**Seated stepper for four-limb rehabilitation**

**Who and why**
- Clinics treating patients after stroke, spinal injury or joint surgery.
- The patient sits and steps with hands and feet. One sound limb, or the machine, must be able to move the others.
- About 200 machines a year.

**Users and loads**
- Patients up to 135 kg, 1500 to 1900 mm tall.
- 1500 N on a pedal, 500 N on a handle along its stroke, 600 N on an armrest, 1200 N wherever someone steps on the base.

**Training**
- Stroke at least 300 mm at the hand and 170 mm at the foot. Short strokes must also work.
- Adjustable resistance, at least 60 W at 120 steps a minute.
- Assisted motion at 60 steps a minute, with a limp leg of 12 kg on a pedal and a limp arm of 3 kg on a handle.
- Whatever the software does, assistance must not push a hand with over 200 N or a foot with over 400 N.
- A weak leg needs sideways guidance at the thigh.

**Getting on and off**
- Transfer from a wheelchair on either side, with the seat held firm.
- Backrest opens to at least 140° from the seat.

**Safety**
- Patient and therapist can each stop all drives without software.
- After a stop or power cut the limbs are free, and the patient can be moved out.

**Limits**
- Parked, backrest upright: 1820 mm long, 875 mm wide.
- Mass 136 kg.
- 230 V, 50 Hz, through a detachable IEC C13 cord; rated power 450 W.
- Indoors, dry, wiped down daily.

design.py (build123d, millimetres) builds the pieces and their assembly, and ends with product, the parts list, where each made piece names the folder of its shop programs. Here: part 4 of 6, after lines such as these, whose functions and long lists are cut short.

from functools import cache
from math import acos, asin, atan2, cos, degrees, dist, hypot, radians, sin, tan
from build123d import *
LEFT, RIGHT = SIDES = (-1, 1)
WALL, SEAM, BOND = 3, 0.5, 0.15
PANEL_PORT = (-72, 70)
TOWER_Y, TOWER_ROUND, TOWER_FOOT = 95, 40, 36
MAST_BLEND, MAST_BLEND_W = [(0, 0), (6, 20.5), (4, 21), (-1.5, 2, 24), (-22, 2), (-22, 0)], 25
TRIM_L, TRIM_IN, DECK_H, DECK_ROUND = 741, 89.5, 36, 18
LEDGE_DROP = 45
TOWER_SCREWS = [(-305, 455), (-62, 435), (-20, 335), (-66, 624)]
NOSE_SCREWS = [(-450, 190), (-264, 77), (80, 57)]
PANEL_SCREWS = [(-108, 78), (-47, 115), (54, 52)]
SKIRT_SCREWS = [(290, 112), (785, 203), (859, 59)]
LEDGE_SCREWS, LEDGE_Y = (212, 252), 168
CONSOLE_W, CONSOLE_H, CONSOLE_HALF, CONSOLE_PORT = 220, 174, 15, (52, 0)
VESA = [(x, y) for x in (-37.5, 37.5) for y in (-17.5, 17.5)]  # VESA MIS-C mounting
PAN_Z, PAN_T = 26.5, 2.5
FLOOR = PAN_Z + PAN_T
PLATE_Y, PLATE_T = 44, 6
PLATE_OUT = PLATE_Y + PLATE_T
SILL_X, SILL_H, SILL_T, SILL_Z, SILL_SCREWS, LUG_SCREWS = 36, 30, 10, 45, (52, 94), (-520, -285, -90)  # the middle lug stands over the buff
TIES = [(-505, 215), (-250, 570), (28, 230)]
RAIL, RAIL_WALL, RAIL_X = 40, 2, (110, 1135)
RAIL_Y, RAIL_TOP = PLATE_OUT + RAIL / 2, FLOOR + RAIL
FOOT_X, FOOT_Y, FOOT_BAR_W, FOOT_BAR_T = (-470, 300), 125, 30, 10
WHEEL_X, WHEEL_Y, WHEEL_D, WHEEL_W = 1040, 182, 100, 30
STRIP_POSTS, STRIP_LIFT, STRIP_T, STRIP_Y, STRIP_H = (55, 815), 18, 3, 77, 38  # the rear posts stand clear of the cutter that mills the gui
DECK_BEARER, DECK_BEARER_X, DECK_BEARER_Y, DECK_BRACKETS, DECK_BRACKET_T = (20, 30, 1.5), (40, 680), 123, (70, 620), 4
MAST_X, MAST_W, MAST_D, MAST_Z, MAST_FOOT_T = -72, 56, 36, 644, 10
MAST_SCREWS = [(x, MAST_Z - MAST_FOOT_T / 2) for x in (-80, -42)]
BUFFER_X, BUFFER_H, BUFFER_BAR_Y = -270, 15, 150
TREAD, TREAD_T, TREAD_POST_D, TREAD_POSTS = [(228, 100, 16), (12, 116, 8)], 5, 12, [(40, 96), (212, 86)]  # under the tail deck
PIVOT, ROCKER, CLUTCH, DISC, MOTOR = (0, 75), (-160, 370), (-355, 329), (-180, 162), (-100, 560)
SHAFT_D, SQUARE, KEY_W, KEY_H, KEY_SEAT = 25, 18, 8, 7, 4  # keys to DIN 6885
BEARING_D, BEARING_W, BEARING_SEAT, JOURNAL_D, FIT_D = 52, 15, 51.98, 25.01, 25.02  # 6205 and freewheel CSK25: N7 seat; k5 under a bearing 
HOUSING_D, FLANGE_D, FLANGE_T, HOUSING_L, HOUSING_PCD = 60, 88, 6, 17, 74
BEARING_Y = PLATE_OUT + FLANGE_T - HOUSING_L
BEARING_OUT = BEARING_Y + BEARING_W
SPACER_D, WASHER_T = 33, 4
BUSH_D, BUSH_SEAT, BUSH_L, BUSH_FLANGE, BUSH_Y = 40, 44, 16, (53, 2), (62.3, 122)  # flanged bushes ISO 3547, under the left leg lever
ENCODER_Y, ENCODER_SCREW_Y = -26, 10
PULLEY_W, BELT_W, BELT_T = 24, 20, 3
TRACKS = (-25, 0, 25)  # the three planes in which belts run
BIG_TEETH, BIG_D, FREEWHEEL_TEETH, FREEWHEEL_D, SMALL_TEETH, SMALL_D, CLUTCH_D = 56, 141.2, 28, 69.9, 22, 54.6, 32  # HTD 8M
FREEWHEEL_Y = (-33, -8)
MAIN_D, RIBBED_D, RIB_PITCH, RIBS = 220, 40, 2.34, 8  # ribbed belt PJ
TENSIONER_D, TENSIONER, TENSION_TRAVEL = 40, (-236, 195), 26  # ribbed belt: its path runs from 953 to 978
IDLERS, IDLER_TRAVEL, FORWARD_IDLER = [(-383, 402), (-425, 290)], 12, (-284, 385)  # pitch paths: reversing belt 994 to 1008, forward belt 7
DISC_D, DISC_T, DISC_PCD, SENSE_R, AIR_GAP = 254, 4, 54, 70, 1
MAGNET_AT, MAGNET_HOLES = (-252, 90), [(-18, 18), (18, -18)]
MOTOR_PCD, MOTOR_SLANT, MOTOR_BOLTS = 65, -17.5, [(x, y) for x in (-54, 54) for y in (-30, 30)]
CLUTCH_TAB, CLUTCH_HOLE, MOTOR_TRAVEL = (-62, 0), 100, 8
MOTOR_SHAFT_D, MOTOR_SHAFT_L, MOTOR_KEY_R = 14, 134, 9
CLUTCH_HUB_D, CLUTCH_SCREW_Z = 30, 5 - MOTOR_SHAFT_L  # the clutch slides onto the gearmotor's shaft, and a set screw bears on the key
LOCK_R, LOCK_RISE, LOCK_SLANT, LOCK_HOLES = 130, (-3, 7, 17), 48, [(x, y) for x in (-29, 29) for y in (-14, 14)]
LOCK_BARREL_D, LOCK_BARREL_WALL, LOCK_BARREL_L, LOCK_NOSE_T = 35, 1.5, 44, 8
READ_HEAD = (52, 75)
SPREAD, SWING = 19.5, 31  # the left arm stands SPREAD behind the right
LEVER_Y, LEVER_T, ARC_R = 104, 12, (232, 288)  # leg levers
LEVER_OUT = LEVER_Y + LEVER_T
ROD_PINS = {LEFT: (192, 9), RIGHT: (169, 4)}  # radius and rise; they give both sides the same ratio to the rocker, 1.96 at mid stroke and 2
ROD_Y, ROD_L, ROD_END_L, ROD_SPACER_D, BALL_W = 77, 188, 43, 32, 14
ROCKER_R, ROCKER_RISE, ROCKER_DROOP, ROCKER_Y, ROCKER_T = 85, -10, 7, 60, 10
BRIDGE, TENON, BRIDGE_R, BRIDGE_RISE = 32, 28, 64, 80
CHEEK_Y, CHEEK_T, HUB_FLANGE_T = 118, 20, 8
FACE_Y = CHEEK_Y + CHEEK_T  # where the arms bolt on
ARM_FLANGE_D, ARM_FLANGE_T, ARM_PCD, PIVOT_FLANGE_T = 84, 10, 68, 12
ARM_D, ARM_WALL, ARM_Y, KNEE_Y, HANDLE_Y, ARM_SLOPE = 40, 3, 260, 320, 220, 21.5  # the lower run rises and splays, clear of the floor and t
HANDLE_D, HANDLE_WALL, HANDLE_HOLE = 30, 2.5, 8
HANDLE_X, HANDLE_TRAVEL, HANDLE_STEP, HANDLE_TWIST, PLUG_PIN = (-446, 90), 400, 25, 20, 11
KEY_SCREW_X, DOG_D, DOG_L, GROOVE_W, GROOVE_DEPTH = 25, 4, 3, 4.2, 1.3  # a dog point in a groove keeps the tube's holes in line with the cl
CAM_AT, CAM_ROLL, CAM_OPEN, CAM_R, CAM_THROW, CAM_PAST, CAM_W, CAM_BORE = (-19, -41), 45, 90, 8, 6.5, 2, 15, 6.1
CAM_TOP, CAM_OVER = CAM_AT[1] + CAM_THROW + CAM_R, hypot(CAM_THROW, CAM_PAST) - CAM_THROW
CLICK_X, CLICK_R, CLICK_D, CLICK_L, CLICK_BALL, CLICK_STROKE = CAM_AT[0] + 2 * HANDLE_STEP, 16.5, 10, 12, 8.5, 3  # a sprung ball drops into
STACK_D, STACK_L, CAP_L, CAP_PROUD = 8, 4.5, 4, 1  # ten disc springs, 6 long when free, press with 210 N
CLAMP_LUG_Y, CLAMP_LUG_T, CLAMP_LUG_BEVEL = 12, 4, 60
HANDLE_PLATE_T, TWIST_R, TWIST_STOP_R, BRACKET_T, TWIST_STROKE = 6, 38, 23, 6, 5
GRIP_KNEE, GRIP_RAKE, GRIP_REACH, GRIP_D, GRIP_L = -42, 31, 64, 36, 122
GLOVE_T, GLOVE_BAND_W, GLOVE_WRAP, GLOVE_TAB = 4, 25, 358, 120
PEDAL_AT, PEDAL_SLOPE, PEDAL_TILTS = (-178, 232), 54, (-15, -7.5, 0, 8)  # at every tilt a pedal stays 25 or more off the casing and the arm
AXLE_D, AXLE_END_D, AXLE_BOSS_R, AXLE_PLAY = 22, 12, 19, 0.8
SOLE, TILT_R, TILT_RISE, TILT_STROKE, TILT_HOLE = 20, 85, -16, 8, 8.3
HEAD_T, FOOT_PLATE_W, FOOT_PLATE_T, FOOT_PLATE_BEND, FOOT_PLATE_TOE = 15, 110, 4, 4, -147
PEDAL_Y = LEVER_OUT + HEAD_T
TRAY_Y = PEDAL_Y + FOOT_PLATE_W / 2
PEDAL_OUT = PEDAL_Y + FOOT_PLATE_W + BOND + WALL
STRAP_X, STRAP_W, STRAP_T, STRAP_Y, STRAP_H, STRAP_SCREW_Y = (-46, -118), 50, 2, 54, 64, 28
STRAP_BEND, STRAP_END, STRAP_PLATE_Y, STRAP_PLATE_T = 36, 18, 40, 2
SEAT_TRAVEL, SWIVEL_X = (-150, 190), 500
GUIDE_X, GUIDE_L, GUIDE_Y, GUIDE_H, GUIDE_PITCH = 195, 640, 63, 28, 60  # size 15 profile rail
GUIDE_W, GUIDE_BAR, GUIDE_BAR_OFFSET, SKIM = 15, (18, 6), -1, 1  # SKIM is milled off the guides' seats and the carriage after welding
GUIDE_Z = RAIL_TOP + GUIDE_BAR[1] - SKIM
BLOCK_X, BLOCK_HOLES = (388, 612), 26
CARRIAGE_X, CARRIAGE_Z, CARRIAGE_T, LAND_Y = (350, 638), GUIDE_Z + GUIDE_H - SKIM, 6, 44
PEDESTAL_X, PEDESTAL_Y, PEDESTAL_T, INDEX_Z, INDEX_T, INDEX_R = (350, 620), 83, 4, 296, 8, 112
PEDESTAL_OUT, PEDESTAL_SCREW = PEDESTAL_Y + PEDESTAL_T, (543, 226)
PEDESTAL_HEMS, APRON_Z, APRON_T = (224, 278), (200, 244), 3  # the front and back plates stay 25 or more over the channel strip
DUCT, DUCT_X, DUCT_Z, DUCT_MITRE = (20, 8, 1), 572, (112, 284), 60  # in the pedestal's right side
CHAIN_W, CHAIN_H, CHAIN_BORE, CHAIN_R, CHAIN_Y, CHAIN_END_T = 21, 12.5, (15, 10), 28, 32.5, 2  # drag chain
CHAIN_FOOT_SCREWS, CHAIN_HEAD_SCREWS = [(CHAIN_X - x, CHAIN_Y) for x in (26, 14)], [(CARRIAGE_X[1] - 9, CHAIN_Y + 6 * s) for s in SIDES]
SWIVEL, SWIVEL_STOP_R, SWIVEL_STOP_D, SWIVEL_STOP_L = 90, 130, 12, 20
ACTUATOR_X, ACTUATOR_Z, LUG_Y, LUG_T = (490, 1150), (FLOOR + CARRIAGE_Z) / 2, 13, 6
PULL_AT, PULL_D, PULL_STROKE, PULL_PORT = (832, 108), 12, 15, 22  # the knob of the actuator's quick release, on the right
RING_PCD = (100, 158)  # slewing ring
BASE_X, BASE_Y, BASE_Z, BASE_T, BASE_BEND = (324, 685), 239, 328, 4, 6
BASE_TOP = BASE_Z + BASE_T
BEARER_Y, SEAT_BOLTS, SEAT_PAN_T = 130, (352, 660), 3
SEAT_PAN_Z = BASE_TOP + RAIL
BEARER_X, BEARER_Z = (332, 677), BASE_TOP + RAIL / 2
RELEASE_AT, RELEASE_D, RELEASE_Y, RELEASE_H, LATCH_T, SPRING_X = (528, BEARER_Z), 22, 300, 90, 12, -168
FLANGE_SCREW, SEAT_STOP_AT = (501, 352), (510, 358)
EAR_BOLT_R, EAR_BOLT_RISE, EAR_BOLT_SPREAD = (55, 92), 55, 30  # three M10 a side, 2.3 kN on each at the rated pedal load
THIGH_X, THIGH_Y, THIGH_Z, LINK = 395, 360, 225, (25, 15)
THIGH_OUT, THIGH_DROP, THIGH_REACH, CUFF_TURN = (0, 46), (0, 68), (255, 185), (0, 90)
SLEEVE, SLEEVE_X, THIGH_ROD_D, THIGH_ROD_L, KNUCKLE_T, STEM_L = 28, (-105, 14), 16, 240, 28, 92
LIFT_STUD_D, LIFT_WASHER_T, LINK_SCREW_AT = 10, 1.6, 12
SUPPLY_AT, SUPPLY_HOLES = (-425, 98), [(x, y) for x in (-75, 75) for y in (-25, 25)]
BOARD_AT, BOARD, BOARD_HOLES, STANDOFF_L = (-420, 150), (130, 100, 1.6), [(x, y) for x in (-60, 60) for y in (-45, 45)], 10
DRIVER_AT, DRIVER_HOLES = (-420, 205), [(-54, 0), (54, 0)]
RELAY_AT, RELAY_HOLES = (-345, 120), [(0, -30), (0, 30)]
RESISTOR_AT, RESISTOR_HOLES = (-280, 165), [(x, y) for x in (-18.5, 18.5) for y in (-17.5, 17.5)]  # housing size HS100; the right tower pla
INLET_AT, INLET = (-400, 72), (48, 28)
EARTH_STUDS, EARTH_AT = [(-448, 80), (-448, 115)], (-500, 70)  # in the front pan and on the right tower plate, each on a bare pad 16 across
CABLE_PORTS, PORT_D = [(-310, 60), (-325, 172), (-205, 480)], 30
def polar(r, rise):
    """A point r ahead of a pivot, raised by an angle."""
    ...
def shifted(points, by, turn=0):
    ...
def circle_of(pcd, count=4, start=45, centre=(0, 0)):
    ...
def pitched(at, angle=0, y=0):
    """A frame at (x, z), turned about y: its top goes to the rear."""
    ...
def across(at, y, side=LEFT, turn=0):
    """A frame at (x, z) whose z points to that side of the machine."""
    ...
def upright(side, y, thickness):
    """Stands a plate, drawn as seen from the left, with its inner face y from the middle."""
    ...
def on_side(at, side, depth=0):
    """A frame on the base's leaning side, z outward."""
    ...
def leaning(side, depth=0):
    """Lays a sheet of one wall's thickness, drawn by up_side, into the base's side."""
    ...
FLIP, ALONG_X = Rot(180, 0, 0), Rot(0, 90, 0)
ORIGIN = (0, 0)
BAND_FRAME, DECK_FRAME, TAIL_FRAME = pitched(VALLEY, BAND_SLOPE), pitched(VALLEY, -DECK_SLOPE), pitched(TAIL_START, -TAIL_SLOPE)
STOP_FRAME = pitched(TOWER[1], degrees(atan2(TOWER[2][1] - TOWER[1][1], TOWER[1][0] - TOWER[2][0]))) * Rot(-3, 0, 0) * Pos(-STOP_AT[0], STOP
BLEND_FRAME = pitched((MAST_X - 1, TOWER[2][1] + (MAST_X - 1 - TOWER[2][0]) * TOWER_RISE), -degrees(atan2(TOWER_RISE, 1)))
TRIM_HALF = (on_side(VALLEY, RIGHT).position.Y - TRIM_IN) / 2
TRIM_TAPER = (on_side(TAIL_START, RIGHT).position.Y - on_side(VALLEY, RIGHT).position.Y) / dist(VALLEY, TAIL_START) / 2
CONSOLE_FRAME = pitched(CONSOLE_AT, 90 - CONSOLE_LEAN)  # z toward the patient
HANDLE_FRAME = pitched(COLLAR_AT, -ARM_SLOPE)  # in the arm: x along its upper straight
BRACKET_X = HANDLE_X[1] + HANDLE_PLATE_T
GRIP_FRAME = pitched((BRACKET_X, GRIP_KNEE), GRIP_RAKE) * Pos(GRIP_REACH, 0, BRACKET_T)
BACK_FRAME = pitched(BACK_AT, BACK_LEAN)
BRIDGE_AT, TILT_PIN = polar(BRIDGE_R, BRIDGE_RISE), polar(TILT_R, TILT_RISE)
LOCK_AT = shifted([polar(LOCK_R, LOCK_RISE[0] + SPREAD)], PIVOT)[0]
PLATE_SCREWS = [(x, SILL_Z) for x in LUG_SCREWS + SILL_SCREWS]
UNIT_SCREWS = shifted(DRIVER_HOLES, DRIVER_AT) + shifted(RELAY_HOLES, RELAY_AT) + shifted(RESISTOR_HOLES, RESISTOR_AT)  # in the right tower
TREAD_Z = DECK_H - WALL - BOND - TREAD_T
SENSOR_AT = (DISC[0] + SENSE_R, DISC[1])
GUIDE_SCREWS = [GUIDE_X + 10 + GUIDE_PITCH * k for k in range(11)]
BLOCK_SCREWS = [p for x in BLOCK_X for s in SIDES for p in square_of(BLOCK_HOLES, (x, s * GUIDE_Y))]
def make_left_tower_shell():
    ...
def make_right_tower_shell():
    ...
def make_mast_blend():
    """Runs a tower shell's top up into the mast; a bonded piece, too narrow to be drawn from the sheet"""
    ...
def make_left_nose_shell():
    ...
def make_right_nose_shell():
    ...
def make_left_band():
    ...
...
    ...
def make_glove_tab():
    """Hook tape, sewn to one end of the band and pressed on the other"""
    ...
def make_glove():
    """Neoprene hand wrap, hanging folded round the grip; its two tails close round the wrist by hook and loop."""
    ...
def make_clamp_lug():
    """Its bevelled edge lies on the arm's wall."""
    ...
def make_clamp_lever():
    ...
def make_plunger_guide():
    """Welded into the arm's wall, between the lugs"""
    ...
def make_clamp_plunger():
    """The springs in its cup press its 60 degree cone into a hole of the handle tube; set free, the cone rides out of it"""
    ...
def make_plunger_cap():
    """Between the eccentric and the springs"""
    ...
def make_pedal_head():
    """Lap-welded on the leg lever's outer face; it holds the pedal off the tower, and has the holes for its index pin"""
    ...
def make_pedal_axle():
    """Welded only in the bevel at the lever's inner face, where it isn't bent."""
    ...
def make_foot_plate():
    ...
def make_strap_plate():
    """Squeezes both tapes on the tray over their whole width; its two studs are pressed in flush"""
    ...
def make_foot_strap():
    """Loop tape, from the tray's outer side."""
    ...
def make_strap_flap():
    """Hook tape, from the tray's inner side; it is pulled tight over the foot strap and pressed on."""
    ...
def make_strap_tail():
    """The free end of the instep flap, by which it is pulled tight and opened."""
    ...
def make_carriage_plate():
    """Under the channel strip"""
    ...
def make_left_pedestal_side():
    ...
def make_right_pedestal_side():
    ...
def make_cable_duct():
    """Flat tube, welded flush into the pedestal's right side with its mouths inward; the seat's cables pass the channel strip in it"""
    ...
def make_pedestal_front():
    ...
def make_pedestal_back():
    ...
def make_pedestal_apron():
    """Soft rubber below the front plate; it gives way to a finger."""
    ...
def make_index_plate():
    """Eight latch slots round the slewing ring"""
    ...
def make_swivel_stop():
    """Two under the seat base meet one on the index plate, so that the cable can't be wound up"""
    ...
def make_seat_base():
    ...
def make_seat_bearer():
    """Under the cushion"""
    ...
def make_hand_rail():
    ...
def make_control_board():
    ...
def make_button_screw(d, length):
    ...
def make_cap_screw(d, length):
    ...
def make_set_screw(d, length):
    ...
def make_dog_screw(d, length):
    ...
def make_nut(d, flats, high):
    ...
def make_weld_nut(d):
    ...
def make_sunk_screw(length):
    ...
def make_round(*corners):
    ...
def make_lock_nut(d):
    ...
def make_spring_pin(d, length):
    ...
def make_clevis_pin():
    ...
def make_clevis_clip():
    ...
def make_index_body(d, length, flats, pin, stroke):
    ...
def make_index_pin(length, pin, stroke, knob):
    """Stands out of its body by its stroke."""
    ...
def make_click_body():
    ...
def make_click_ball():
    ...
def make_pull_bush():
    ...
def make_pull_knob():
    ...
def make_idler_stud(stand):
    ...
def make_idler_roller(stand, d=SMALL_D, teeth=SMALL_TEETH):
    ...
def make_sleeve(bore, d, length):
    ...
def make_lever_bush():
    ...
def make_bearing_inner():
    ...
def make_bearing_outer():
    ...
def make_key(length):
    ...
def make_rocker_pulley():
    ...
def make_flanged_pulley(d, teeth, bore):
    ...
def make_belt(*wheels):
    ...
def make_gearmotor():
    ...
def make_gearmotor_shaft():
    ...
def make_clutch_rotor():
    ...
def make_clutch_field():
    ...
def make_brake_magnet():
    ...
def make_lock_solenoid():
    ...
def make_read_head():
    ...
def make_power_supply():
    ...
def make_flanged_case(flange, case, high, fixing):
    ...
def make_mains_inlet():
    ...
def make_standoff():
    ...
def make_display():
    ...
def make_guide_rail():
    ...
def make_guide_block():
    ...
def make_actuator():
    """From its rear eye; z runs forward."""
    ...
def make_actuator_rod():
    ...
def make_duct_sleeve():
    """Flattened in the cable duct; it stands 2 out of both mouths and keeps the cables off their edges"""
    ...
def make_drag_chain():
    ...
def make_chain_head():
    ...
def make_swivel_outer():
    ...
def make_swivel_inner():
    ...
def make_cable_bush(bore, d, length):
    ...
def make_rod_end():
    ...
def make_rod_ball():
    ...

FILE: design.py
# ---------------------------------------------------------------- Assembly; left copies come before right ones

def along_side(side):
    """A deck trim's place: its outer wall runs along the skirt's top edge, its inner one along the pedestal's way."""
    return DECK_FRAME * Pos(0, side * (TRIM_IN + TRIM_HALF), 0) * Rot(0, 0, side * degrees(atan2(TRIM_TAPER, 1)))


def spot(frame, *point):
    return [round(v, 3) for v in (frame * Pos(*point or (0, 0, 0))).position]


def way(frame, *direction):
    return [round(v, 5) for v in (frame * Pos(*direction or (0, 0, 1))).position - frame.position]


if __name__ == "__main__":
    arms = {LEFT: pitched(PIVOT), RIGHT: pitched(PIVOT, -SPREAD)}
    legs = {LEFT: pitched(PIVOT), RIGHT: pitched(PIVOT, SPREAD)}
    handles = {s: arms[s] * HANDLE_FRAME * Pos(0, s * HANDLE_Y, 0) for s in SIDES}
    pedals = {s: legs[s] * pitched(PEDAL_AT, PEDAL_SLOPE) for s in SIDES}
    trays = {s: pedals[s] * Pos(0, s * TRAY_Y, 0) for s in SIDES}
    clamps = {s: handles[s] * Rot(s * CAM_ROLL, 0, 0) for s in SIDES}
    faces = {s: legs[RIGHT] * across(ORIGIN, s * FACE_Y, s) for s in SIDES}
    rocker = pitched(ROCKER, ROCKER_RISE)
    rocker_arms = {s: rocker * across(ORIGIN, s * ROCKER_Y, s, 180 * (s == LEFT) + ROCKER_DROOP) for s in SIDES}
    balls = [[frame.position for frame in (legs[s] * across(polar(*ROD_PINS[s]), s * ROD_Y), rocker_arms[s] * Pos(ROCKER_R, 0, ROD_Y - ROCKER_Y))] for s in SIDES]
    rod_ends = [Location(Plane(a, x_dir=(b - a).normalized(), z_dir=(0, a.Y, 0))) for pair in balls for a, b in (pair, pair[::-1])]
    housings = [across(axis, s * PLATE_OUT, s) for axis in (PIVOT, ROCKER, CLUTCH, DISC) for s in SIDES]
    bearings = [place * Pos(0, 0, FLANGE_T - HOUSING_L) for place in housings] + [across(PIVOT, CHEEK_Y, RIGHT)]
    pivot_shaft, rocker_shaft = legs[RIGHT] * across(ORIGIN, 0, RIGHT), rocker * across(ORIGIN, 0, RIGHT)
    clutch_shaft, disc_shaft = across(CLUTCH, 0, RIGHT), across(DISC, 0, RIGHT)
    bridge = legs[LEFT] * pitched(BRIDGE_AT, BRIDGE_RISE) * across(ORIGIN, 0, RIGHT)
    shaft_ends = [across(PIVOT, -FACE_Y), across(PIVOT, CHEEK_Y + BEARING_W, RIGHT), *(across(ROCKER, s * (ROCKER_Y + ROCKER_T), s) for s in SIDES),
                  *(across(axis, s * BEARING_OUT, s) for axis in (CLUTCH, DISC) for s in SIDES)]
    bridge_ends = [bridge * FLIP * Pos(0, 0, LEVER_OUT), bridge * Pos(0, 0, FACE_Y)]
    idlers, tensioner = [across(p, -PLATE_Y, RIGHT) for p in IDLERS], across(TENSIONER, PLATE_Y)
    motor = across(MOTOR, -PLATE_OUT, LEFT, MOTOR_SLANT)
    wheels = [across((WHEEL_X, WHEEL_D / 2), s * WHEEL_Y, s) for s in SIDES]
    eyes = [pitched((x, ACTUATOR_Z), turn) for x, turn in zip(ACTUATOR_X, (180, 0))]
    release, recliner = pitched(RELEASE_AT), BACK_FRAME * Rot(0, EAR_BOLT_RISE - 180, 0)
    links = {s: Pos(THIGH_X, s * out, 0) * Rot(0, 0, 180 * (s == RIGHT)) for s, out in zip(SIDES, THIGH_OUT)}
    sleeves = {s: pitched((THIGH_X, THIGH_Z), -drop, s * (THIGH_Y + out + LINK[1] / 2 + LIFT_WASHER_T + SLEEVE / 2)) for s, out, drop in zip(SIDES, THIGH_OUT, THIGH_DROP)}
    knuckles = {s: sleeves[s] * Pos(-reach, 0, 0) for s, reach in zip(SIDES, THIGH_REACH)}
    cuffs = {s: Pos(*spot(knuckles[s], 0, -s * (KNUCKLE_T / 2 + STEM_L), 0)) * Rot(0, -90 * s - turn, -90 * s) for s, turn in zip(SIDES, CUFF_TURN)}
    small_screws = [*(across(p, -PLATE_OUT) for p in shifted(SUPPLY_HOLES, SUPPLY_AT) + shifted([(0, -10), (0, 10)], READ_HEAD)),
                    *(across(p, PLATE_OUT + 4, RIGHT) for p in UNIT_SCREWS)]
    lock, forward_idler = across(LOCK_AT, PLATE_OUT, RIGHT, -LOCK_SLANT), across(FORWARD_IDLER, -PLATE_Y, RIGHT)
    twists = {s: handles[s] * Pos(BRACKET_X, 0, 0) * ALONG_X for s in SIDES}

    twist_pins = {s: handles[s] * Pos(HANDLE_X[1], 0, TWIST_R) * ALONG_X * FLIP for s in SIDES}
    tilt_pins = {s: pedals[s] * across(TILT_PIN, s * (PEDAL_Y + FOOT_PLATE_T + 8), s) for s in SIDES}
    tray_studs = [trays[s] * Pos(x, k * STRAP_SCREW_Y, SOLE) for s in SIDES for x in STRAP_X for k in SIDES]
    past_stop = SWIVEL + degrees(SWIVEL_STOP_D / SWIVEL_STOP_R) + 0.1
    ledge_screws = [TAIL_FRAME * Pos(x, s * LEDGE_Y, -LEDGE_DROP) for s in SIDES for x in LEDGE_SCREWS]
    tie_ends = [across(p, PLATE_OUT, RIGHT) for p in TIES]
    encoder = across(PIVOT, BEARING_Y, LEFT, 45)
    stop_buttons = [(STOP_FRAME, WALL), (across(SEAT_STOP_AT, BASE_Y, RIGHT), BASE_T)]
    cams = [clamps[s] * Pos(CAM_AT[0], 0, CAM_TOP) for s in SIDES]
    straps = [trays[s] * Pos(x, 0, SOLE + WALL) * Rot(0, 0, 180 * (s == LEFT)) for s in SIDES for x in STRAP_X]
    lifts = [sleeves[s] * across(ORIGIN, -s * SLEEVE / 2, -s) for s in SIDES]
    swivel_sensor = Pos(SWIVEL_X + SWIVEL_STOP_R, 0, INDEX_Z + INDEX_T + SWIVEL_STOP_L + 2)
    duct = Pos(DUCT_X, PEDESTAL_OUT - DUCT[1] / 2)
    clicks, pull = [clamps[s] * Pos(CLICK_X, 0, -CLICK_R) for s in SIDES], on_side(PULL_AT, RIGHT, WALL)
    earths = [*(on_side(p, RIGHT, WALL + PAN_T) * FLIP for p in EARTH_STUDS), across(EARTH_AT, PLATE_OUT, RIGHT)]

    def copies(piece, places):
        return [place * piece for place in places]

    assembly = Compound(children=[
        Pos() * make_front_pan(),  # Front pan-1
        Pos() * make_rear_pan(),  # Rear pan-1
        upright(LEFT, PLATE_Y, PLATE_T) * make_left_tower_plate(),  # Left tower plate-1
        upright(RIGHT, PLATE_Y, PLATE_T) * make_right_tower_plate(),  # Right tower plate-1
        *copies(make_tie(), [across(p, 0, RIGHT) for p in TIES]),  # Tie
        *copies(make_button_screw(8, 20), [place * Pos(0, 0, WASHER_T) for place in tie_ends]),  # Tie screw
        across((0, FLOOR + SILL_H / 2), PLATE_OUT - (SILL_T + PLATE_T) / 2, RIGHT) * make_sill(),  # Sill-1
        *copies(make_plate_lug(), [across((x, SILL_Z), PLATE_Y) for x in LUG_SCREWS]),  # Plate lug
        *copies(make_button_screw(10, 16), [across(p, PLATE_OUT, RIGHT) for p in PLATE_SCREWS]),  # Plate screw
        *copies(make_button_screw(5, 16), [across(p, PLATE_OUT, RIGHT) for p in MAST_SCREWS]),  # Mast screw
        *copies(make_cover_post(), [across(p, s * PLATE_OUT, s) for s in SIDES for p in TOWER_SCREWS]),  # Cover post
        Pos(0, -RAIL_Y, FLOOR + RAIL / 2) * make_left_rail(),  # Left rail-1
        Pos(0, RAIL_Y, FLOOR + RAIL / 2) * make_right_rail(),  # Right rail-1
        *copies(make_weld_nut(5), [on_side(p, s, WALL + PAN_T) * FLIP for s in SIDES for p in NOSE_SCREWS + PANEL_SCREWS + SKIRT_SCREWS]),  # Pan nut
        *copies(make_weld_nut(8), [on_side(PANEL_PORT, s, WALL + PAN_T) * FLIP for s in SIDES]),  # Port nut
        *copies(make_foot_bar(), [Pos(x, 0, PAN_Z - FOOT_BAR_T / 2) * Rot(0, 0, 90) for x in FOOT_X]),  # Foot bar
        Pos(BUFFER_X, 0, PAN_Z - FOOT_BAR_T / 2) * Rot(0, 0, 90) * make_buffer_bar(),  # Buffer bar-1
        Pos(0, 0, PAN_Z - PLATE_T) * make_anchor_plate(),  # Anchor plate-1
        *copies(make_nut_bar(), [Pos(0, s * GUIDE_Y + GUIDE_BAR_OFFSET, RAIL_TOP + GUIDE_BAR[1] / 2) for s in SIDES]),  # Nut bar
        *copies(make_front_deck_bracket(), [DECK_FRAME * Pos(DECK_BRACKETS[0], 0, 0) * Rot(0, 0, 90 * s) * across(ORIGIN, DECK_BRACKET_T / 2) for s in SIDES]),  # Front deck bracket
        *copies(make_rear_deck_bracket(), [DECK_FRAME * Pos(DECK_BRACKETS[1], 0, 0) * Rot(0, 0, 90 * s) * across(ORIGIN, DECK_BRACKET_T / 2) for s in SIDES]),  # Rear deck bracket
        *copies(make_deck_bearer(), [DECK_FRAME * Pos(0, s * DECK_BEARER_Y, DECK_BEARER_Z) for s in SIDES]),  # Deck bearer
        *copies(make_cable_bush(26.5, PORT_D, PLATE_T), [across(p, s * PLATE_OUT, s) for s in SIDES for p in CABLE_PORTS]),  # Port bush
        *copies(make_wheel_axle(), wheels),  # Wheel axle
        *copies(make_front_strip_post(), [STRIP_SEATS[0] * Pos(0, s * GUIDE_Y, 0) for s in SIDES]),  # Front strip post
        *copies(make_rear_strip_post(), [STRIP_SEATS[1] * Pos(0, s * GUIDE_Y, 0) for s in SIDES]),  # Rear strip post
        *copies(make_tail_post(), [TAIL_POST * Pos(0, s * RAIL_Y, 0) for s in SIDES]),  # Tail post
        LEDGE_SEAT * make_tail_bracket(),  # Tail bracket-1
        *copies(make_front_tread_post(), TREAD_SEATS[:2]),  # Front tread post
        *copies(make_rear_tread_post(), TREAD_SEATS[2:]),  # Rear tread post
        TAIL_FRAME * Pos(0, 0, TREAD_Z) * make_tail_tread(),  # Tail tread-1
        *copies(make_sunk_screw(16), [place * Pos(0, 0, TREAD_T) for place in TREAD_SEATS]),  # Tread screw
        Pos(0, 0, MAST_Z - MAST_FOOT_T) * make_mast_foot(),  # Mast foot-1
        Pos(MAST_X + MAST_D / 2, 0, MAST_Z - MAST_FOOT_T) * FLIP * make_cable_bush(16, 20, MAST_FOOT_T + 1),  # Mast cable bush-1
        Pos() * make_mast(),  # Mast-1
        pitched((MAST_X + MAST_D, MAST_Z), -90) * make_mast_cover(),  # Mast cover-1
        CONSOLE_FRAME * Pos(0, 0, -CONSOLE_HALF - 3) * make_console_plate(),  # Console plate-1
        *copies(make_actuator_lug(), [eye * upright(s, LUG_Y, LUG_T) for eye in eyes for s in SIDES]),  # Actuator lug
        *copies(make_round((0, 0), (48, 0), (48, 6), (20, 9), (10, 9), (10, 40), (0, 40)), [Pos(x, s * FOOT_Y, 0) for x in FOOT_X for s in SIDES]),  # Levelling foot
        *copies(make_nut(10, 16, 5), [Pos(x, s * FOOT_Y, PAN_Z - FOOT_BAR_T) * FLIP for x in FOOT_X for s in SIDES]),  # Foot nut
        *copies(make_round((10.2, 0), (26, 0), (26, 1), (18, 1), (18, WHEEL_W + 1), (26, WHEEL_W + 1), (26, WHEEL_W + 2), (10.2, WHEEL_W + 2)), wheels),  # Wheel hub
        *copies(make_round((18.1, 1.3), (WHEEL_D, 1.3, 4), (WHEEL_D, WHEEL_W + 0.7, 4), (18.1, WHEEL_W + 0.7)), wheels),  # Wheel
        *copies(make_button_screw(10, 50), [place * Pos(0, 0, WHEEL_W + 2) for place in wheels]),  # Wheel screw
        *copies(make_round((0, -12), (6, -12), (6, 0), (30, 0), (26, BUFFER_H), (0, BUFFER_H)), [Pos(BUFFER_X, s * (LEVER_Y + LEVER_T / 2), FLOOR) for s in SIDES]),  # Buffer

        *copies(make_bearing_housing(), housings[::2]),  # Bearing housing
        *copies(make_floating_housing(), housings[1::2]),  # Floating housing
        *copies(make_bearing_outer(), bearings),  # Bearing outer ring
        *copies(make_bearing_inner(), bearings),  # Bearing inner ring
        *copies(make_button_screw(6, 12), [place * Pos(*p, FLANGE_T) for place in housings for p in circle_of(HOUSING_PCD)]),  # Housing screw
        *copies(make_button_screw(6, 16), [place * Pos(*p, 0) for place in (across(PIVOT, -BUSH_Y[1]), legs[RIGHT] * across(ORIGIN, LEVER_Y - HUB_FLANGE_T)) for p in circle_of(HOUSING_PCD)]),  # Lever screw
        pivot_shaft * make_pivot_shaft(),  # Pivot shaft-1
        pivot_shaft * Pos(0, 0, PIVOT_KEY[0]) * make_key(PIVOT_KEY[1]),  # Pivot key-1
        pivot_shaft * Pos(0, 0, PIVOT_ENDS[0] + ARM_KEY_L / 2) * make_key(ARM_KEY_L),  # Arm key-1
        pivot_shaft * Pos(0, 0, -FACE_Y) * make_pivot_flange(),  # Pivot flange-1
        pivot_shaft * make_lever_hub(),  # Lever hub-1
        *copies(make_sleeve(0, 6, 16), [pivot_shaft * Pos(*p, LEVER_Y - HUB_FLANGE_T) for p in circle_of(HOUSING_PCD, 2, 0)]),  # Lever dowel
        across(PIVOT, -BEARING_OUT) * make_lever_spacer(),  # Lever spacer-1
        across(PIVOT, 0) * make_lever_sleeve(),  # Lever sleeve-1
        *copies(make_lever_bush(), [across(PIVOT, -y, -s) for y, s in zip(BUSH_Y, SIDES)]),  # Lever bush
        encoder * make_middle_spacer(),  # Middle spacer-1
        encoder * Pos(SHAFT_D / 2 + 5, 0, BEARING_Y - ENCODER_SCREW_Y) * ALONG_X * make_set_screw(5, 5),  # Encoder screw-1
        *copies(make_short_spacer(), [*(across(ROCKER, s * BEARING_OUT, s) for s in SIDES), *(across(CLUTCH, y, RIGHT) for y in (-BEARING_Y, FREEWHEEL_Y[1] + BEARING_W))]),  # Short spacer
        *copies(make_end_washer(), shaft_ends + tie_ends),  # End washer
        *copies(make_bridge_washer(), bridge_ends),  # Bridge washer
        *copies(make_button_screw(8, 20), [place * Pos(0, 0, WASHER_T) for place in shaft_ends]),  # End screw
        *copies(make_button_screw(10, 25), [place * Pos(0, 0, WASHER_T) for place in bridge_ends]),  # Bridge screw
        legs[LEFT] * upright(LEFT, LEVER_Y, LEVER_T) * make_left_leg_lever(),  # Left leg lever-1
        legs[RIGHT] * upright(RIGHT, LEVER_Y, LEVER_T) * make_right_leg_lever(),  # Right leg lever-1
        bridge * make_bridge(),  # Bridge-1
        legs[LEFT] * upright(RIGHT, CHEEK_Y, CHEEK_T) * make_cheek(),  # Cheek-1
        across(PIVOT, ENCODER_Y) * make_sleeve(SPACER_D + 0.06, 50, 10),  # Encoder ring-1
        across(READ_HEAD, -PLATE_Y) * make_read_head(),  # Read head-1
        lock * make_lock_flange(),  # Lock flange-1
        lock * make_lock_barrel(),  # Lock barrel-1
        lock * Pos(0, 0, LOCK_BARREL_L) * make_lock_nose(),  # Lock nose-1
        *copies(make_button_screw(6, 12), [lock * Pos(*p, PLATE_T) for p in LOCK_HOLES]),  # Lock screw
        across(LOCK_AT, PLATE_Y) * make_cable_bush(9, 12, PLATE_T - 0.5),  # Lock cable bush-1
        lock * make_lock_solenoid(),  # Lock solenoid-1
        lock * make_round((0, 10), (18, 10), (18, 20), (12, 20), (12, 52, 1.5), (0, 52)),  # Lock pin-1

        rocker_shaft * make_rocker_shaft(),  # Rocker shaft-1
        rocker_shaft * make_key(ROCKER_KEY[1]),  # Rocker key-1
        *copies(make_rocker_arm(), rocker_arms.values()),  # Rocker arm
        *copies(make_coupling_rod(), [Location(Plane((a + b) / 2, z_dir=b - a)) for a, b in balls]),  # Coupling rod
        *copies(make_rod_end(), rod_ends),  # Rod end
        *copies(make_rod_ball(), rod_ends),  # Rod ball
        *copies(make_nut(10, 16, 5), [place * Pos(ROD_END_L, 0, 0) * ALONG_X * Rot(0, 0, 30) for place in rod_ends]),  # Rod nut
        *copies(make_rod_spacer(), [place * Pos(0, 0, BALL_W / 2) for place in rod_ends[::2]]),  # Rod spacer
        *copies(make_button_screw(10, 45), [place * FLIP * Pos(0, 0, BALL_W / 2) for place in rod_ends[::2]]),  # Lower rod screw
        *copies(make_button_screw(10, 25), [place * Pos(0, 0, BALL_W / 2) for place in rod_ends[1::2]]),  # Upper rod screw
        *copies(make_rocker_pulley(), [rocker_shaft * Pos(0, 0, y - PULLEY_W / 2) for y in TRACKS]),  # Rocker pulley
        *copies(make_thrust_ring(), [across(axis, s * BEARING_Y, -s) for axis, s in ((DISC, LEFT), (ROCKER, LEFT), (DISC, RIGHT), (CLUTCH, RIGHT))] + [across(PIVOT, LEVER_OUT, RIGHT)]),  # Thrust ring
        across(ROCKER, BEARING_Y) * make_sleeve(SHAFT_D + 0.1, 35, 1),  # Shim-1
        *copies(make_pulley_shaft(), [clutch_shaft, disc_shaft]),  # Pulley shaft
        *copies(make_key(PULLEY_KEY[1]), [place * Pos(0, 0, PULLEY_KEY[0]) for place in (clutch_shaft, disc_shaft)]),  # Pulley key
        across(MOTOR, TRACKS[2] + PULLEY_W / 2) * make_flanged_pulley(SMALL_D, SMALL_TEETH, CLUTCH_D),  # Motor pulley-1
        *copies(make_flanged_pulley(FREEWHEEL_D, FREEWHEEL_TEETH, BEARING_SEAT - 0.01), [across(CLUTCH, y + PULLEY_W / 2) for y in TRACKS[:2]]),  # Freewheel pulley
        *copies(make_bearing_outer(), [across(CLUTCH, y, RIGHT) for y in FREEWHEEL_Y]),  # Freewheel outer ring
        *copies(make_bearing_inner(), [across(CLUTCH, y, RIGHT) for y in FREEWHEEL_Y]),  # Freewheel inner ring
        across(CLUTCH, FREEWHEEL_Y[1]) * make_freewheel_spacer(),  # Freewheel spacer-1
        clutch_shaft * Pos(0, 0, TRACKS[2] - PULLEY_W / 2) * make_main_pulley(),  # Main pulley-1
        disc_shaft * make_disc_hub(),  # Disc hub-1
        disc_shaft * Pos(0, 0, -DISC_T / 2) * make_brake_disc(),  # Brake disc-1
        *copies(make_button_screw(6, 12), [disc_shaft * Pos(*p, DISC_T / 2) for p in circle_of(DISC_PCD)]),  # Disc screw
        across(ORIGIN, TRACKS[0]) * make_belt((ROCKER, BIG_D / 2), *((p, SMALL_D / 2) for p in IDLERS), (CLUTCH, -FREEWHEEL_D / 2)),  # Reversing belt-1
        across(ORIGIN, TRACKS[1]) * make_belt((ROCKER, BIG_D / 2), (FORWARD_IDLER, SMALL_D / 2), (CLUTCH, FREEWHEEL_D / 2)),  # Forward belt-1
        across(ORIGIN, TRACKS[2]) * make_belt((ROCKER, BIG_D / 2), (MOTOR, SMALL_D / 2)),  # Motor belt-1
        across(ORIGIN, TRACKS[2]) * make_belt((DISC, RIBBED_D / 2), (CLUTCH, MAIN_D / 2), (TENSIONER, -TENSIONER_D / 2)),  # Ribbed belt-1
        *copies(make_idler_stud(PLATE_Y - TRACKS[2] - BELT_W / 2), idlers),  # Idler stud
        *copies(make_idler_roller(PLATE_Y - TRACKS[2] - BELT_W / 2), idlers),  # Idler roller
        tensioner * make_idler_stud(PLATE_Y - TRACKS[2] - BELT_W / 2),  # Tensioner stud-1
        tensioner * make_idler_roller(PLATE_Y - TRACKS[2] - BELT_W / 2, TENSIONER_D, 0),  # Tensioner roller-1
        forward_idler * make_idler_stud(PLATE_Y - BELT_W / 2),  # Long idler stud-1
        forward_idler * make_idler_roller(PLATE_Y - BELT_W / 2),  # Long idler roller-1
        *copies(make_nut(12, 18, 6), [place * FLIP * Pos(0, 0, PLATE_T) for place in (*idlers, tensioner, forward_idler)]),  # Idler nut
        *copies(make_brake_magnet(), [across(MAGNET_AT, s * PLATE_Y, -s, -45 * s) for s in SIDES]),  # Brake magnet
        *copies(make_button_screw(6, 12), [across(p, s * PLATE_OUT, s) for s in SIDES for p in shifted(MAGNET_HOLES, MAGNET_AT)]),  # Magnet screw
        across(SENSOR_AT, -DISC_T / 2 - AIR_GAP) * make_sleeve(0, 12, 60),  # Speed sensor-1
        *copies(make_nut(12, 18, 6), [across(SENSOR_AT, -PLATE_OUT), Pos(SWIVEL_X + SWIVEL_STOP_R, 0, BASE_TOP)]),  # Sensor nut
        motor * make_motor_plate(),  # Motor plate-1
        motor * make_gearmotor(),  # Gearmotor-1
        motor * make_gearmotor_shaft(),  # Gearmotor shaft-1
        motor * make_clutch_rotor(),  # Clutch rotor-1
        motor * Pos(MOTOR_KEY_R + 5, 0, CLUTCH_SCREW_Z) * ALONG_X * make_set_screw(5, 5),  # Clutch screw-1
        across(MOTOR, -PLATE_OUT) * make_clutch_field(),  # Clutch field-1
        *copies(make_button_screw(6, 16), [motor * Pos(*p, PLATE_T) for p in circle_of(MOTOR_PCD)]),  # Motor screw
        *copies(make_button_screw(6, 12), [*(motor * Pos(*p, PLATE_T) for p in MOTOR_BOLTS), across(*shifted([CLUTCH_TAB], MOTOR), PLATE_OUT, RIGHT)]),  # Motor plate screw

        across(SUPPLY_AT, -PLATE_Y) * make_power_supply(),  # Power supply-1
        across(DRIVER_AT, PLATE_OUT, RIGHT) * make_flanged_case((60, 35), (47, 34), 32, DRIVER_HOLES),  # Motor driver-1
        across(RELAY_AT, PLATE_OUT, RIGHT) * make_flanged_case((16, 35), (15, 22), 42, RELAY_HOLES),  # Stop relay-1
        across(RESISTOR_AT, PLATE_OUT, RIGHT) * make_flanged_case((24, 33), (13, 32), 24, RESISTOR_HOLES),  # Brake resistor-1
        *copies(make_button_screw(4, 10), small_screws),  # Unit screw
        *copies(make_standoff(), [across(p, -PLATE_OUT) for p in shifted(BOARD_HOLES, BOARD_AT)]),  # Standoff
        across(BOARD_AT, -PLATE_OUT - STANDOFF_L) * make_control_board(),  # Control board-1
        *copies(make_button_screw(3, 6), [across(p, -PLATE_OUT - STANDOFF_L - BOARD[2]) for p in shifted(BOARD_HOLES, BOARD_AT)]),  # Board screw
        on_side(INLET_AT, RIGHT, WALL) * make_mains_inlet(),  # Mains inlet-1
        *copies(make_sleeve(0, 5, 12), earths[:2]),  # Earth stud
        *copies(make_sleeve(5.3, 12, 1), [place * Pos(0, 0, 0.6) for place in earths]),  # Earth lug
        *copies(make_sleeve(5.3, 10, 0.6), earths),  # Earth lock washer
        *copies(make_nut(5, 8, 4.7), [place * Pos(0, 0, 1.6) for place in earths[:2]]),  # Earth nut
        earths[2] * Pos(0, 0, 1.6) * make_button_screw(5, 10),  # Earth screw-1
        *copies(make_round((0, -36), (22, -36), (22, 0), (30, 0), (30, 14), (40, 16), (40, 28, 4), (0, 28)), [place for place, _ in stop_buttons]),  # Stop button
        *copies(make_nut(22, 28, 6), [place * FLIP * Pos(0, 0, wall) for place, wall in stop_buttons]),  # Stop button nut

        BAND_FRAME * make_left_tower_shell(),  # Left tower shell-1
        BAND_FRAME * make_right_tower_shell(),  # Right tower shell-1
        *copies(make_mast_blend(), [BLEND_FRAME * Rot(-3 * s, 0, 0) * upright(s, SEAM / 2, MAST_BLEND_W) for s in SIDES]),  # Mast blend
        BAND_FRAME * make_left_nose_shell(),  # Left nose shell-1
        BAND_FRAME * make_right_nose_shell(),  # Right nose shell-1
        BAND_FRAME * make_left_band(),  # Left band-1
        BAND_FRAME * make_right_band(),  # Right band-1
        *copies(make_access_panel(), [leaning(s) for s in SIDES]),  # Access panel
        leaning(LEFT) * make_left_skirt(),  # Left skirt-1
        leaning(RIGHT) * make_right_skirt(),  # Right skirt-1
        *copies(make_deck_trim(), [along_side(s) for s in SIDES]),  # Deck trim
        DECK_FRAME * Pos(0, 0, STRIP_LIFT) * make_channel_strip(),  # Channel strip-1
        Pos() * make_tail_cover(),  # Tail cover-1
        TAIL_FRAME * make_tail_deck(),  # Tail deck-1
        *copies(make_button_screw(5, 10), [across(p, s * TOWER_Y, s) for s in SIDES for p in TOWER_SCREWS]),  # Tower screw
        *copies(make_button_screw(5, 10), [on_side(p, s) for s in SIDES for p in NOSE_SCREWS + SKIRT_SCREWS]),  # Side screw
        *copies(make_button_screw(5, 10), [on_side(p, s) for s in SIDES for p in PANEL_SCREWS]),  # Panel screw
        *copies(make_button_screw(8, 10), [on_side(PANEL_PORT, s, WALL) for s in SIDES]),  # Port screw
        *copies(make_button_screw(5, 10), ledge_screws),  # Tail screw
        *copies(make_button_screw(5, 10), [place * Pos(0, s * GUIDE_Y, STRIP_T) for place in STRIP_SEATS for s in SIDES]),  # Strip screw
        CONSOLE_FRAME * FLIP * make_console_back(),  # Console back-1
        CONSOLE_FRAME * make_console_front(),  # Console front-1
        CONSOLE_FRAME * Pos(0, 0, WALL - CONSOLE_HALF) * make_display(),  # Touch panel-1
        *copies(make_button_screw(4, 12), [CONSOLE_FRAME * FLIP * Pos(*p, CONSOLE_HALF + 3) for p in VESA]),  # Console screw

        arms[LEFT] * make_left_arm(),  # Left arm-1
        arms[RIGHT] * make_right_arm(),  # Right arm-1
        *copies(make_arm_flange(), faces.values()),  # Arm flange
        *copies(make_cap_screw(8, 20), [faces[s] * Pos(*p, ARM_FLANGE_T) for s in SIDES for p in circle_of(ARM_PCD)]),  # Arm screw
        *copies(make_sleeve(0, 6, 16), [faces[s] * Pos(*p, -10) for s in SIDES for p in circle_of(ARM_PCD, 2, 0)]),  # Arm dowel
        *copies(make_collar(), [clamps[s] * ALONG_X for s in SIDES]),  # Collar

        *copies(make_dog_screw(6, 12), [clamps[s] * Pos(KEY_SCREW_X, 0, HANDLE_D / 2 - GROOVE_DEPTH + 12.2) for s in SIDES]),  # Collar screw
        *copies(make_click_body(), clicks),  # Click body
        *copies(make_click_ball(), clicks),  # Click ball
        *copies(make_liner(), [clamps[s] * ALONG_X for s in SIDES]),  # Liner
        *copies(make_clamp_lug(), [clamps[s] * pitched(CAM_AT) * Rot(0, 0, turn) * across(ORIGIN, CLAMP_LUG_Y) for s in SIDES for turn in (180, 0)]),  # Clamp lug
        *copies(make_sleeve(0, 6, 24), [clamps[s] * across(CAM_AT, 12) for s in SIDES]),  # Clamp pin
        *copies(make_clamp_lever(), [clamps[s] * across(CAM_AT, CAM_W / 2) for s in SIDES]),  # Clamp lever
        *copies(make_plunger_guide(), [cam * Pos(0, 0, 0.5) for cam in cams]),  # Plunger guide
        *copies(make_clamp_plunger(), [cam * Pos(0, 0, CAP_PROUD) for cam in cams]),  # Clamp plunger
        *copies(make_sleeve(4.2, STACK_D, STACK_L), [cam * Pos(0, 0, CAP_L) for cam in cams]),  # Clamp spring
        *copies(make_plunger_cap(), cams),  # Plunger cap
        *copies(make_handle_tube(), [clamps[s] * Pos(HANDLE_X[0], 0, 0) * ALONG_X for s in SIDES]),  # Handle tube
        *copies(make_guide_plug(), [clamps[s] * Pos(HANDLE_X[0], 0, 0) * ALONG_X * Rot(0, 0, 90) for s in SIDES]),  # Guide plug
        *copies(make_spring_pin(4, 28), [clamps[s] * across((HANDLE_X[0] + PLUG_PIN, 0), 0) for s in SIDES]),  # Plug pin
        *copies(make_handle_plate(), [handles[s] * Pos(HANDLE_X[1], 0, 0) * ALONG_X for s in SIDES]),  # Handle plate
        *copies(make_grip_bracket(), handles.values()),  # Grip bracket
        *copies(make_twist_bush(), twists.values()),  # Twist bush
        *copies(make_sleeve(0, 6, 12), [twists[s] * Pos(-TWIST_STOP_R, 0, -HANDLE_PLATE_T) for s in SIDES]),  # Twist stop
        *copies(make_sleeve(6.4, 18, 1.6), [twists[s] * Pos(0, 0, BRACKET_T + 0.4) for s in SIDES]),  # Twist washer
        *copies(make_button_screw(6, 16), [twists[s] * Pos(0, 0, BRACKET_T + 2) for s in SIDES]),  # Twist screw
        *copies(make_index_body(8, 5, 10, 4, TWIST_STROKE), twist_pins.values()),  # Twist index body
        *copies(make_index_pin(5, 4, TWIST_STROKE, 21), twist_pins.values()),  # Twist index pin
        *copies(make_grip_core(), [handles[s] * GRIP_FRAME for s in SIDES]),  # Grip core
        *copies(make_sleeve(25, GRIP_D, GRIP_L), [handles[s] * GRIP_FRAME for s in SIDES]),  # Foam grip
        *copies(make_button_screw(10, 25), [handles[s] * GRIP_FRAME * FLIP * Pos(0, 0, BRACKET_T) for s in SIDES]),  # Grip screw
        *copies(make_glove_band(), [handles[s] * GRIP_FRAME * Pos(0, 0, 4) for s in SIDES]),  # Glove band
        *copies(make_glove_tab(), [handles[s] * GRIP_FRAME * Pos(0, 0, 4) * Rot(0, 0, -GLOVE_TAB / 2) for s in SIDES]),  # Glove tab
        *copies(make_glove(), [handles[s] * GRIP_FRAME * pitched((58, 23), -17) for s in SIDES]),  # Glove

        *copies(make_pedal_axle(), [pedals[s] * across(ORIGIN, s * LEVER_Y, s) for s in SIDES]),  # Pedal axle
        *copies(make_pedal_head(), [pedals[s] * upright(s, LEVER_OUT, HEAD_T) for s in SIDES]),  # Pedal head
        *copies(make_sleeve(6.4, 18, 1.6), [pedals[s] * across(ORIGIN, s * (PEDAL_OUT + AXLE_PLAY), s) for s in SIDES]),  # Axle washer
        *copies(make_button_screw(6, 12), [pedals[s] * across(ORIGIN, s * (PEDAL_OUT + AXLE_PLAY + 1.6), s) for s in SIDES]),  # Axle screw
        *copies(make_foot_plate(), trays.values()),  # Foot plate
        *copies(make_nut(16, 24, 8), [tilt_pins[s] * FLIP for s in SIDES]),  # Tilt nut
        *copies(make_index_body(16, 10.5, 19, 8, TILT_STROKE), tilt_pins.values()),  # Tilt index body
        *copies(make_index_pin(10.5, 8, TILT_STROKE, 31), tilt_pins.values()),  # Tilt index pin
        pedals[LEFT] * make_left_pedal_cover(),  # Left pedal cover-1
        pedals[RIGHT] * make_right_pedal_cover(),  # Right pedal cover-1
        *copies(make_pedal_tray(), [trays[s] * TRAY_RIM for s in SIDES]),  # Pedal tray
        *copies(make_foot_strap(), straps),  # Foot strap
        *copies(make_strap_flap(), [place * Rot(0, 0, 180) for place in straps]),  # Strap flap
        *copies(make_strap_tail(), [trays[s] * pitched((STRAP_X[0] - 20, SOLE + 28), lean) * upright(s, STRAP_Y, STRAP_T) for s, lean in zip(SIDES, (3, -65))]),  # Strap tail
        *copies(make_strap_plate(), [place * Pos(0, 0, 2 * STRAP_T) for place in straps]),  # Strap plate
        *copies(make_sleeve(0, 5, 20), [place * Pos(0, 0, WALL + 2 * STRAP_T + STRAP_PLATE_T) * FLIP for place in tray_studs]),  # Tray stud
        *copies(make_lock_nut(5), [place * FLIP * Pos(0, 0, FOOT_PLATE_T) for place in tray_studs]),  # Tray nut

        *copies(make_guide_rail(), [Pos(0, s * GUIDE_Y, GUIDE_Z) for s in SIDES]),  # Guide rail
        *copies(make_cap_screw(4, 16), [Pos(x, s * GUIDE_Y, GUIDE_Z + 9.7) for s in SIDES for x in GUIDE_SCREWS]),  # Guide screw
        *copies(make_guide_block(), [Pos(x, s * GUIDE_Y, GUIDE_Z) for s in SIDES for x in BLOCK_X]),  # Guide block
        *copies(make_cap_screw(4, 10), [Pos(*p, CARRIAGE_Z + CARRIAGE_T) for p in BLOCK_SCREWS]),  # Block screw
        Pos(0, 0, CARRIAGE_Z) * make_carriage_plate(),  # Carriage plate-1
        upright(LEFT, PEDESTAL_Y, PEDESTAL_T) * make_left_pedestal_side(),  # Left pedestal side-1
        upright(RIGHT, PEDESTAL_Y, PEDESTAL_T) * make_right_pedestal_side(),  # Right pedestal side-1
        duct * make_cable_duct(),  # Cable duct-1
        duct * make_duct_sleeve(),  # Duct sleeve-1
        Pos() * make_drag_chain(),  # Drag chain-1
        Pos() * make_chain_head(),  # Chain head-1
        *copies(make_button_screw(3, 6), [Pos(*p, z + CHAIN_END_T) for row, z in ((CHAIN_FOOT_SCREWS, FLOOR), (CHAIN_HEAD_SCREWS, CARRIAGE_Z + CARRIAGE_T)) for p in row]),  # Chain screw
        *copies(make_button_screw(4, 6), [across(PEDESTAL_SCREW, s * PEDESTAL_OUT, s) for s in SIDES]),  # Pedestal screw
        pitched((PEDESTAL_X[0], INDEX_Z), 90) * make_pedestal_front(),  # Pedestal front-1
        pitched((PEDESTAL_X[0] + PEDESTAL_T, APRON_Z[1]), 90) * make_pedestal_apron(),  # Pedestal apron-1
        pitched((PEDESTAL_X[1] - PEDESTAL_T, INDEX_Z), 90) * make_pedestal_back(),  # Pedestal back-1
        Pos(SWIVEL_X, 0, INDEX_Z) * make_index_plate(),  # Index plate-1
        pitched((ACTUATOR_X[1], ACTUATOR_Z), -90) * make_actuator(),  # Seat actuator-1
        pitched((ACTUATOR_X[0], ACTUATOR_Z), -90) * make_actuator_rod(),  # Actuator rod-1
        pull * make_pull_bush(),  # Pull bush-1
        pull * make_pull_knob(),  # Pull knob-1
        pull * FLIP * Pos(0, 0, PAN_T) * make_nut(PULL_D, 18, 6),  # Pull nut-1
        *copies(make_clevis_pin(), [eye * across(ORIGIN, -LUG_Y - LUG_T) for eye in eyes]),  # Clevis pin
        *copies(make_clevis_clip(), [eye * across(ORIGIN, LUG_Y + LUG_T + 1, RIGHT, 90) for eye in eyes]),  # Clevis clip
        Pos(SWIVEL_X, 0, INDEX_Z + INDEX_T) * make_swivel_outer(),  # Swivel outer ring-1
        Pos(SWIVEL_X, 0, INDEX_Z + INDEX_T) * make_swivel_inner(),  # Swivel inner ring-1
        *copies(make_cap_screw(8, 20), [Pos(*p, INDEX_Z + INDEX_T + 12) for p in circle_of(RING_PCD[1], 6, 0, (SWIVEL_X, 0))]),  # Outer ring screw
        *copies(make_button_screw(8, 20), [Pos(*p, BASE_TOP) for p in circle_of(RING_PCD[0], 6, 30, (SWIVEL_X, 0))]),  # Inner ring screw
        Pos() * make_seat_base(),  # Seat base-1
        across(FLANGE_SCREW, -BASE_Y) * make_button_screw(5, 8),  # Flange screw-1
        swivel_sensor * make_sleeve(0, 12, 26),  # Swivel sensor-1
        *copies(make_swivel_stop(), [Pos(SWIVEL_X, 0, z) * Rot(0, 0, turn) * Pos(SWIVEL_STOP_R, 0, 0) for z, turn in (*((BASE_Z - SWIVEL_STOP_L, s * past_stop) for s in SIDES), (INDEX_Z + INDEX_T, 0))]),  # Swivel stop
        *copies(make_seat_bearer(), [Pos(0, s * BEARER_Y, BEARER_Z) for s in SIDES]),  # Seat bearer
        Pos(0, 0, SEAT_PAN_Z - 8) * make_hand_rail(),  # Hand rail-1
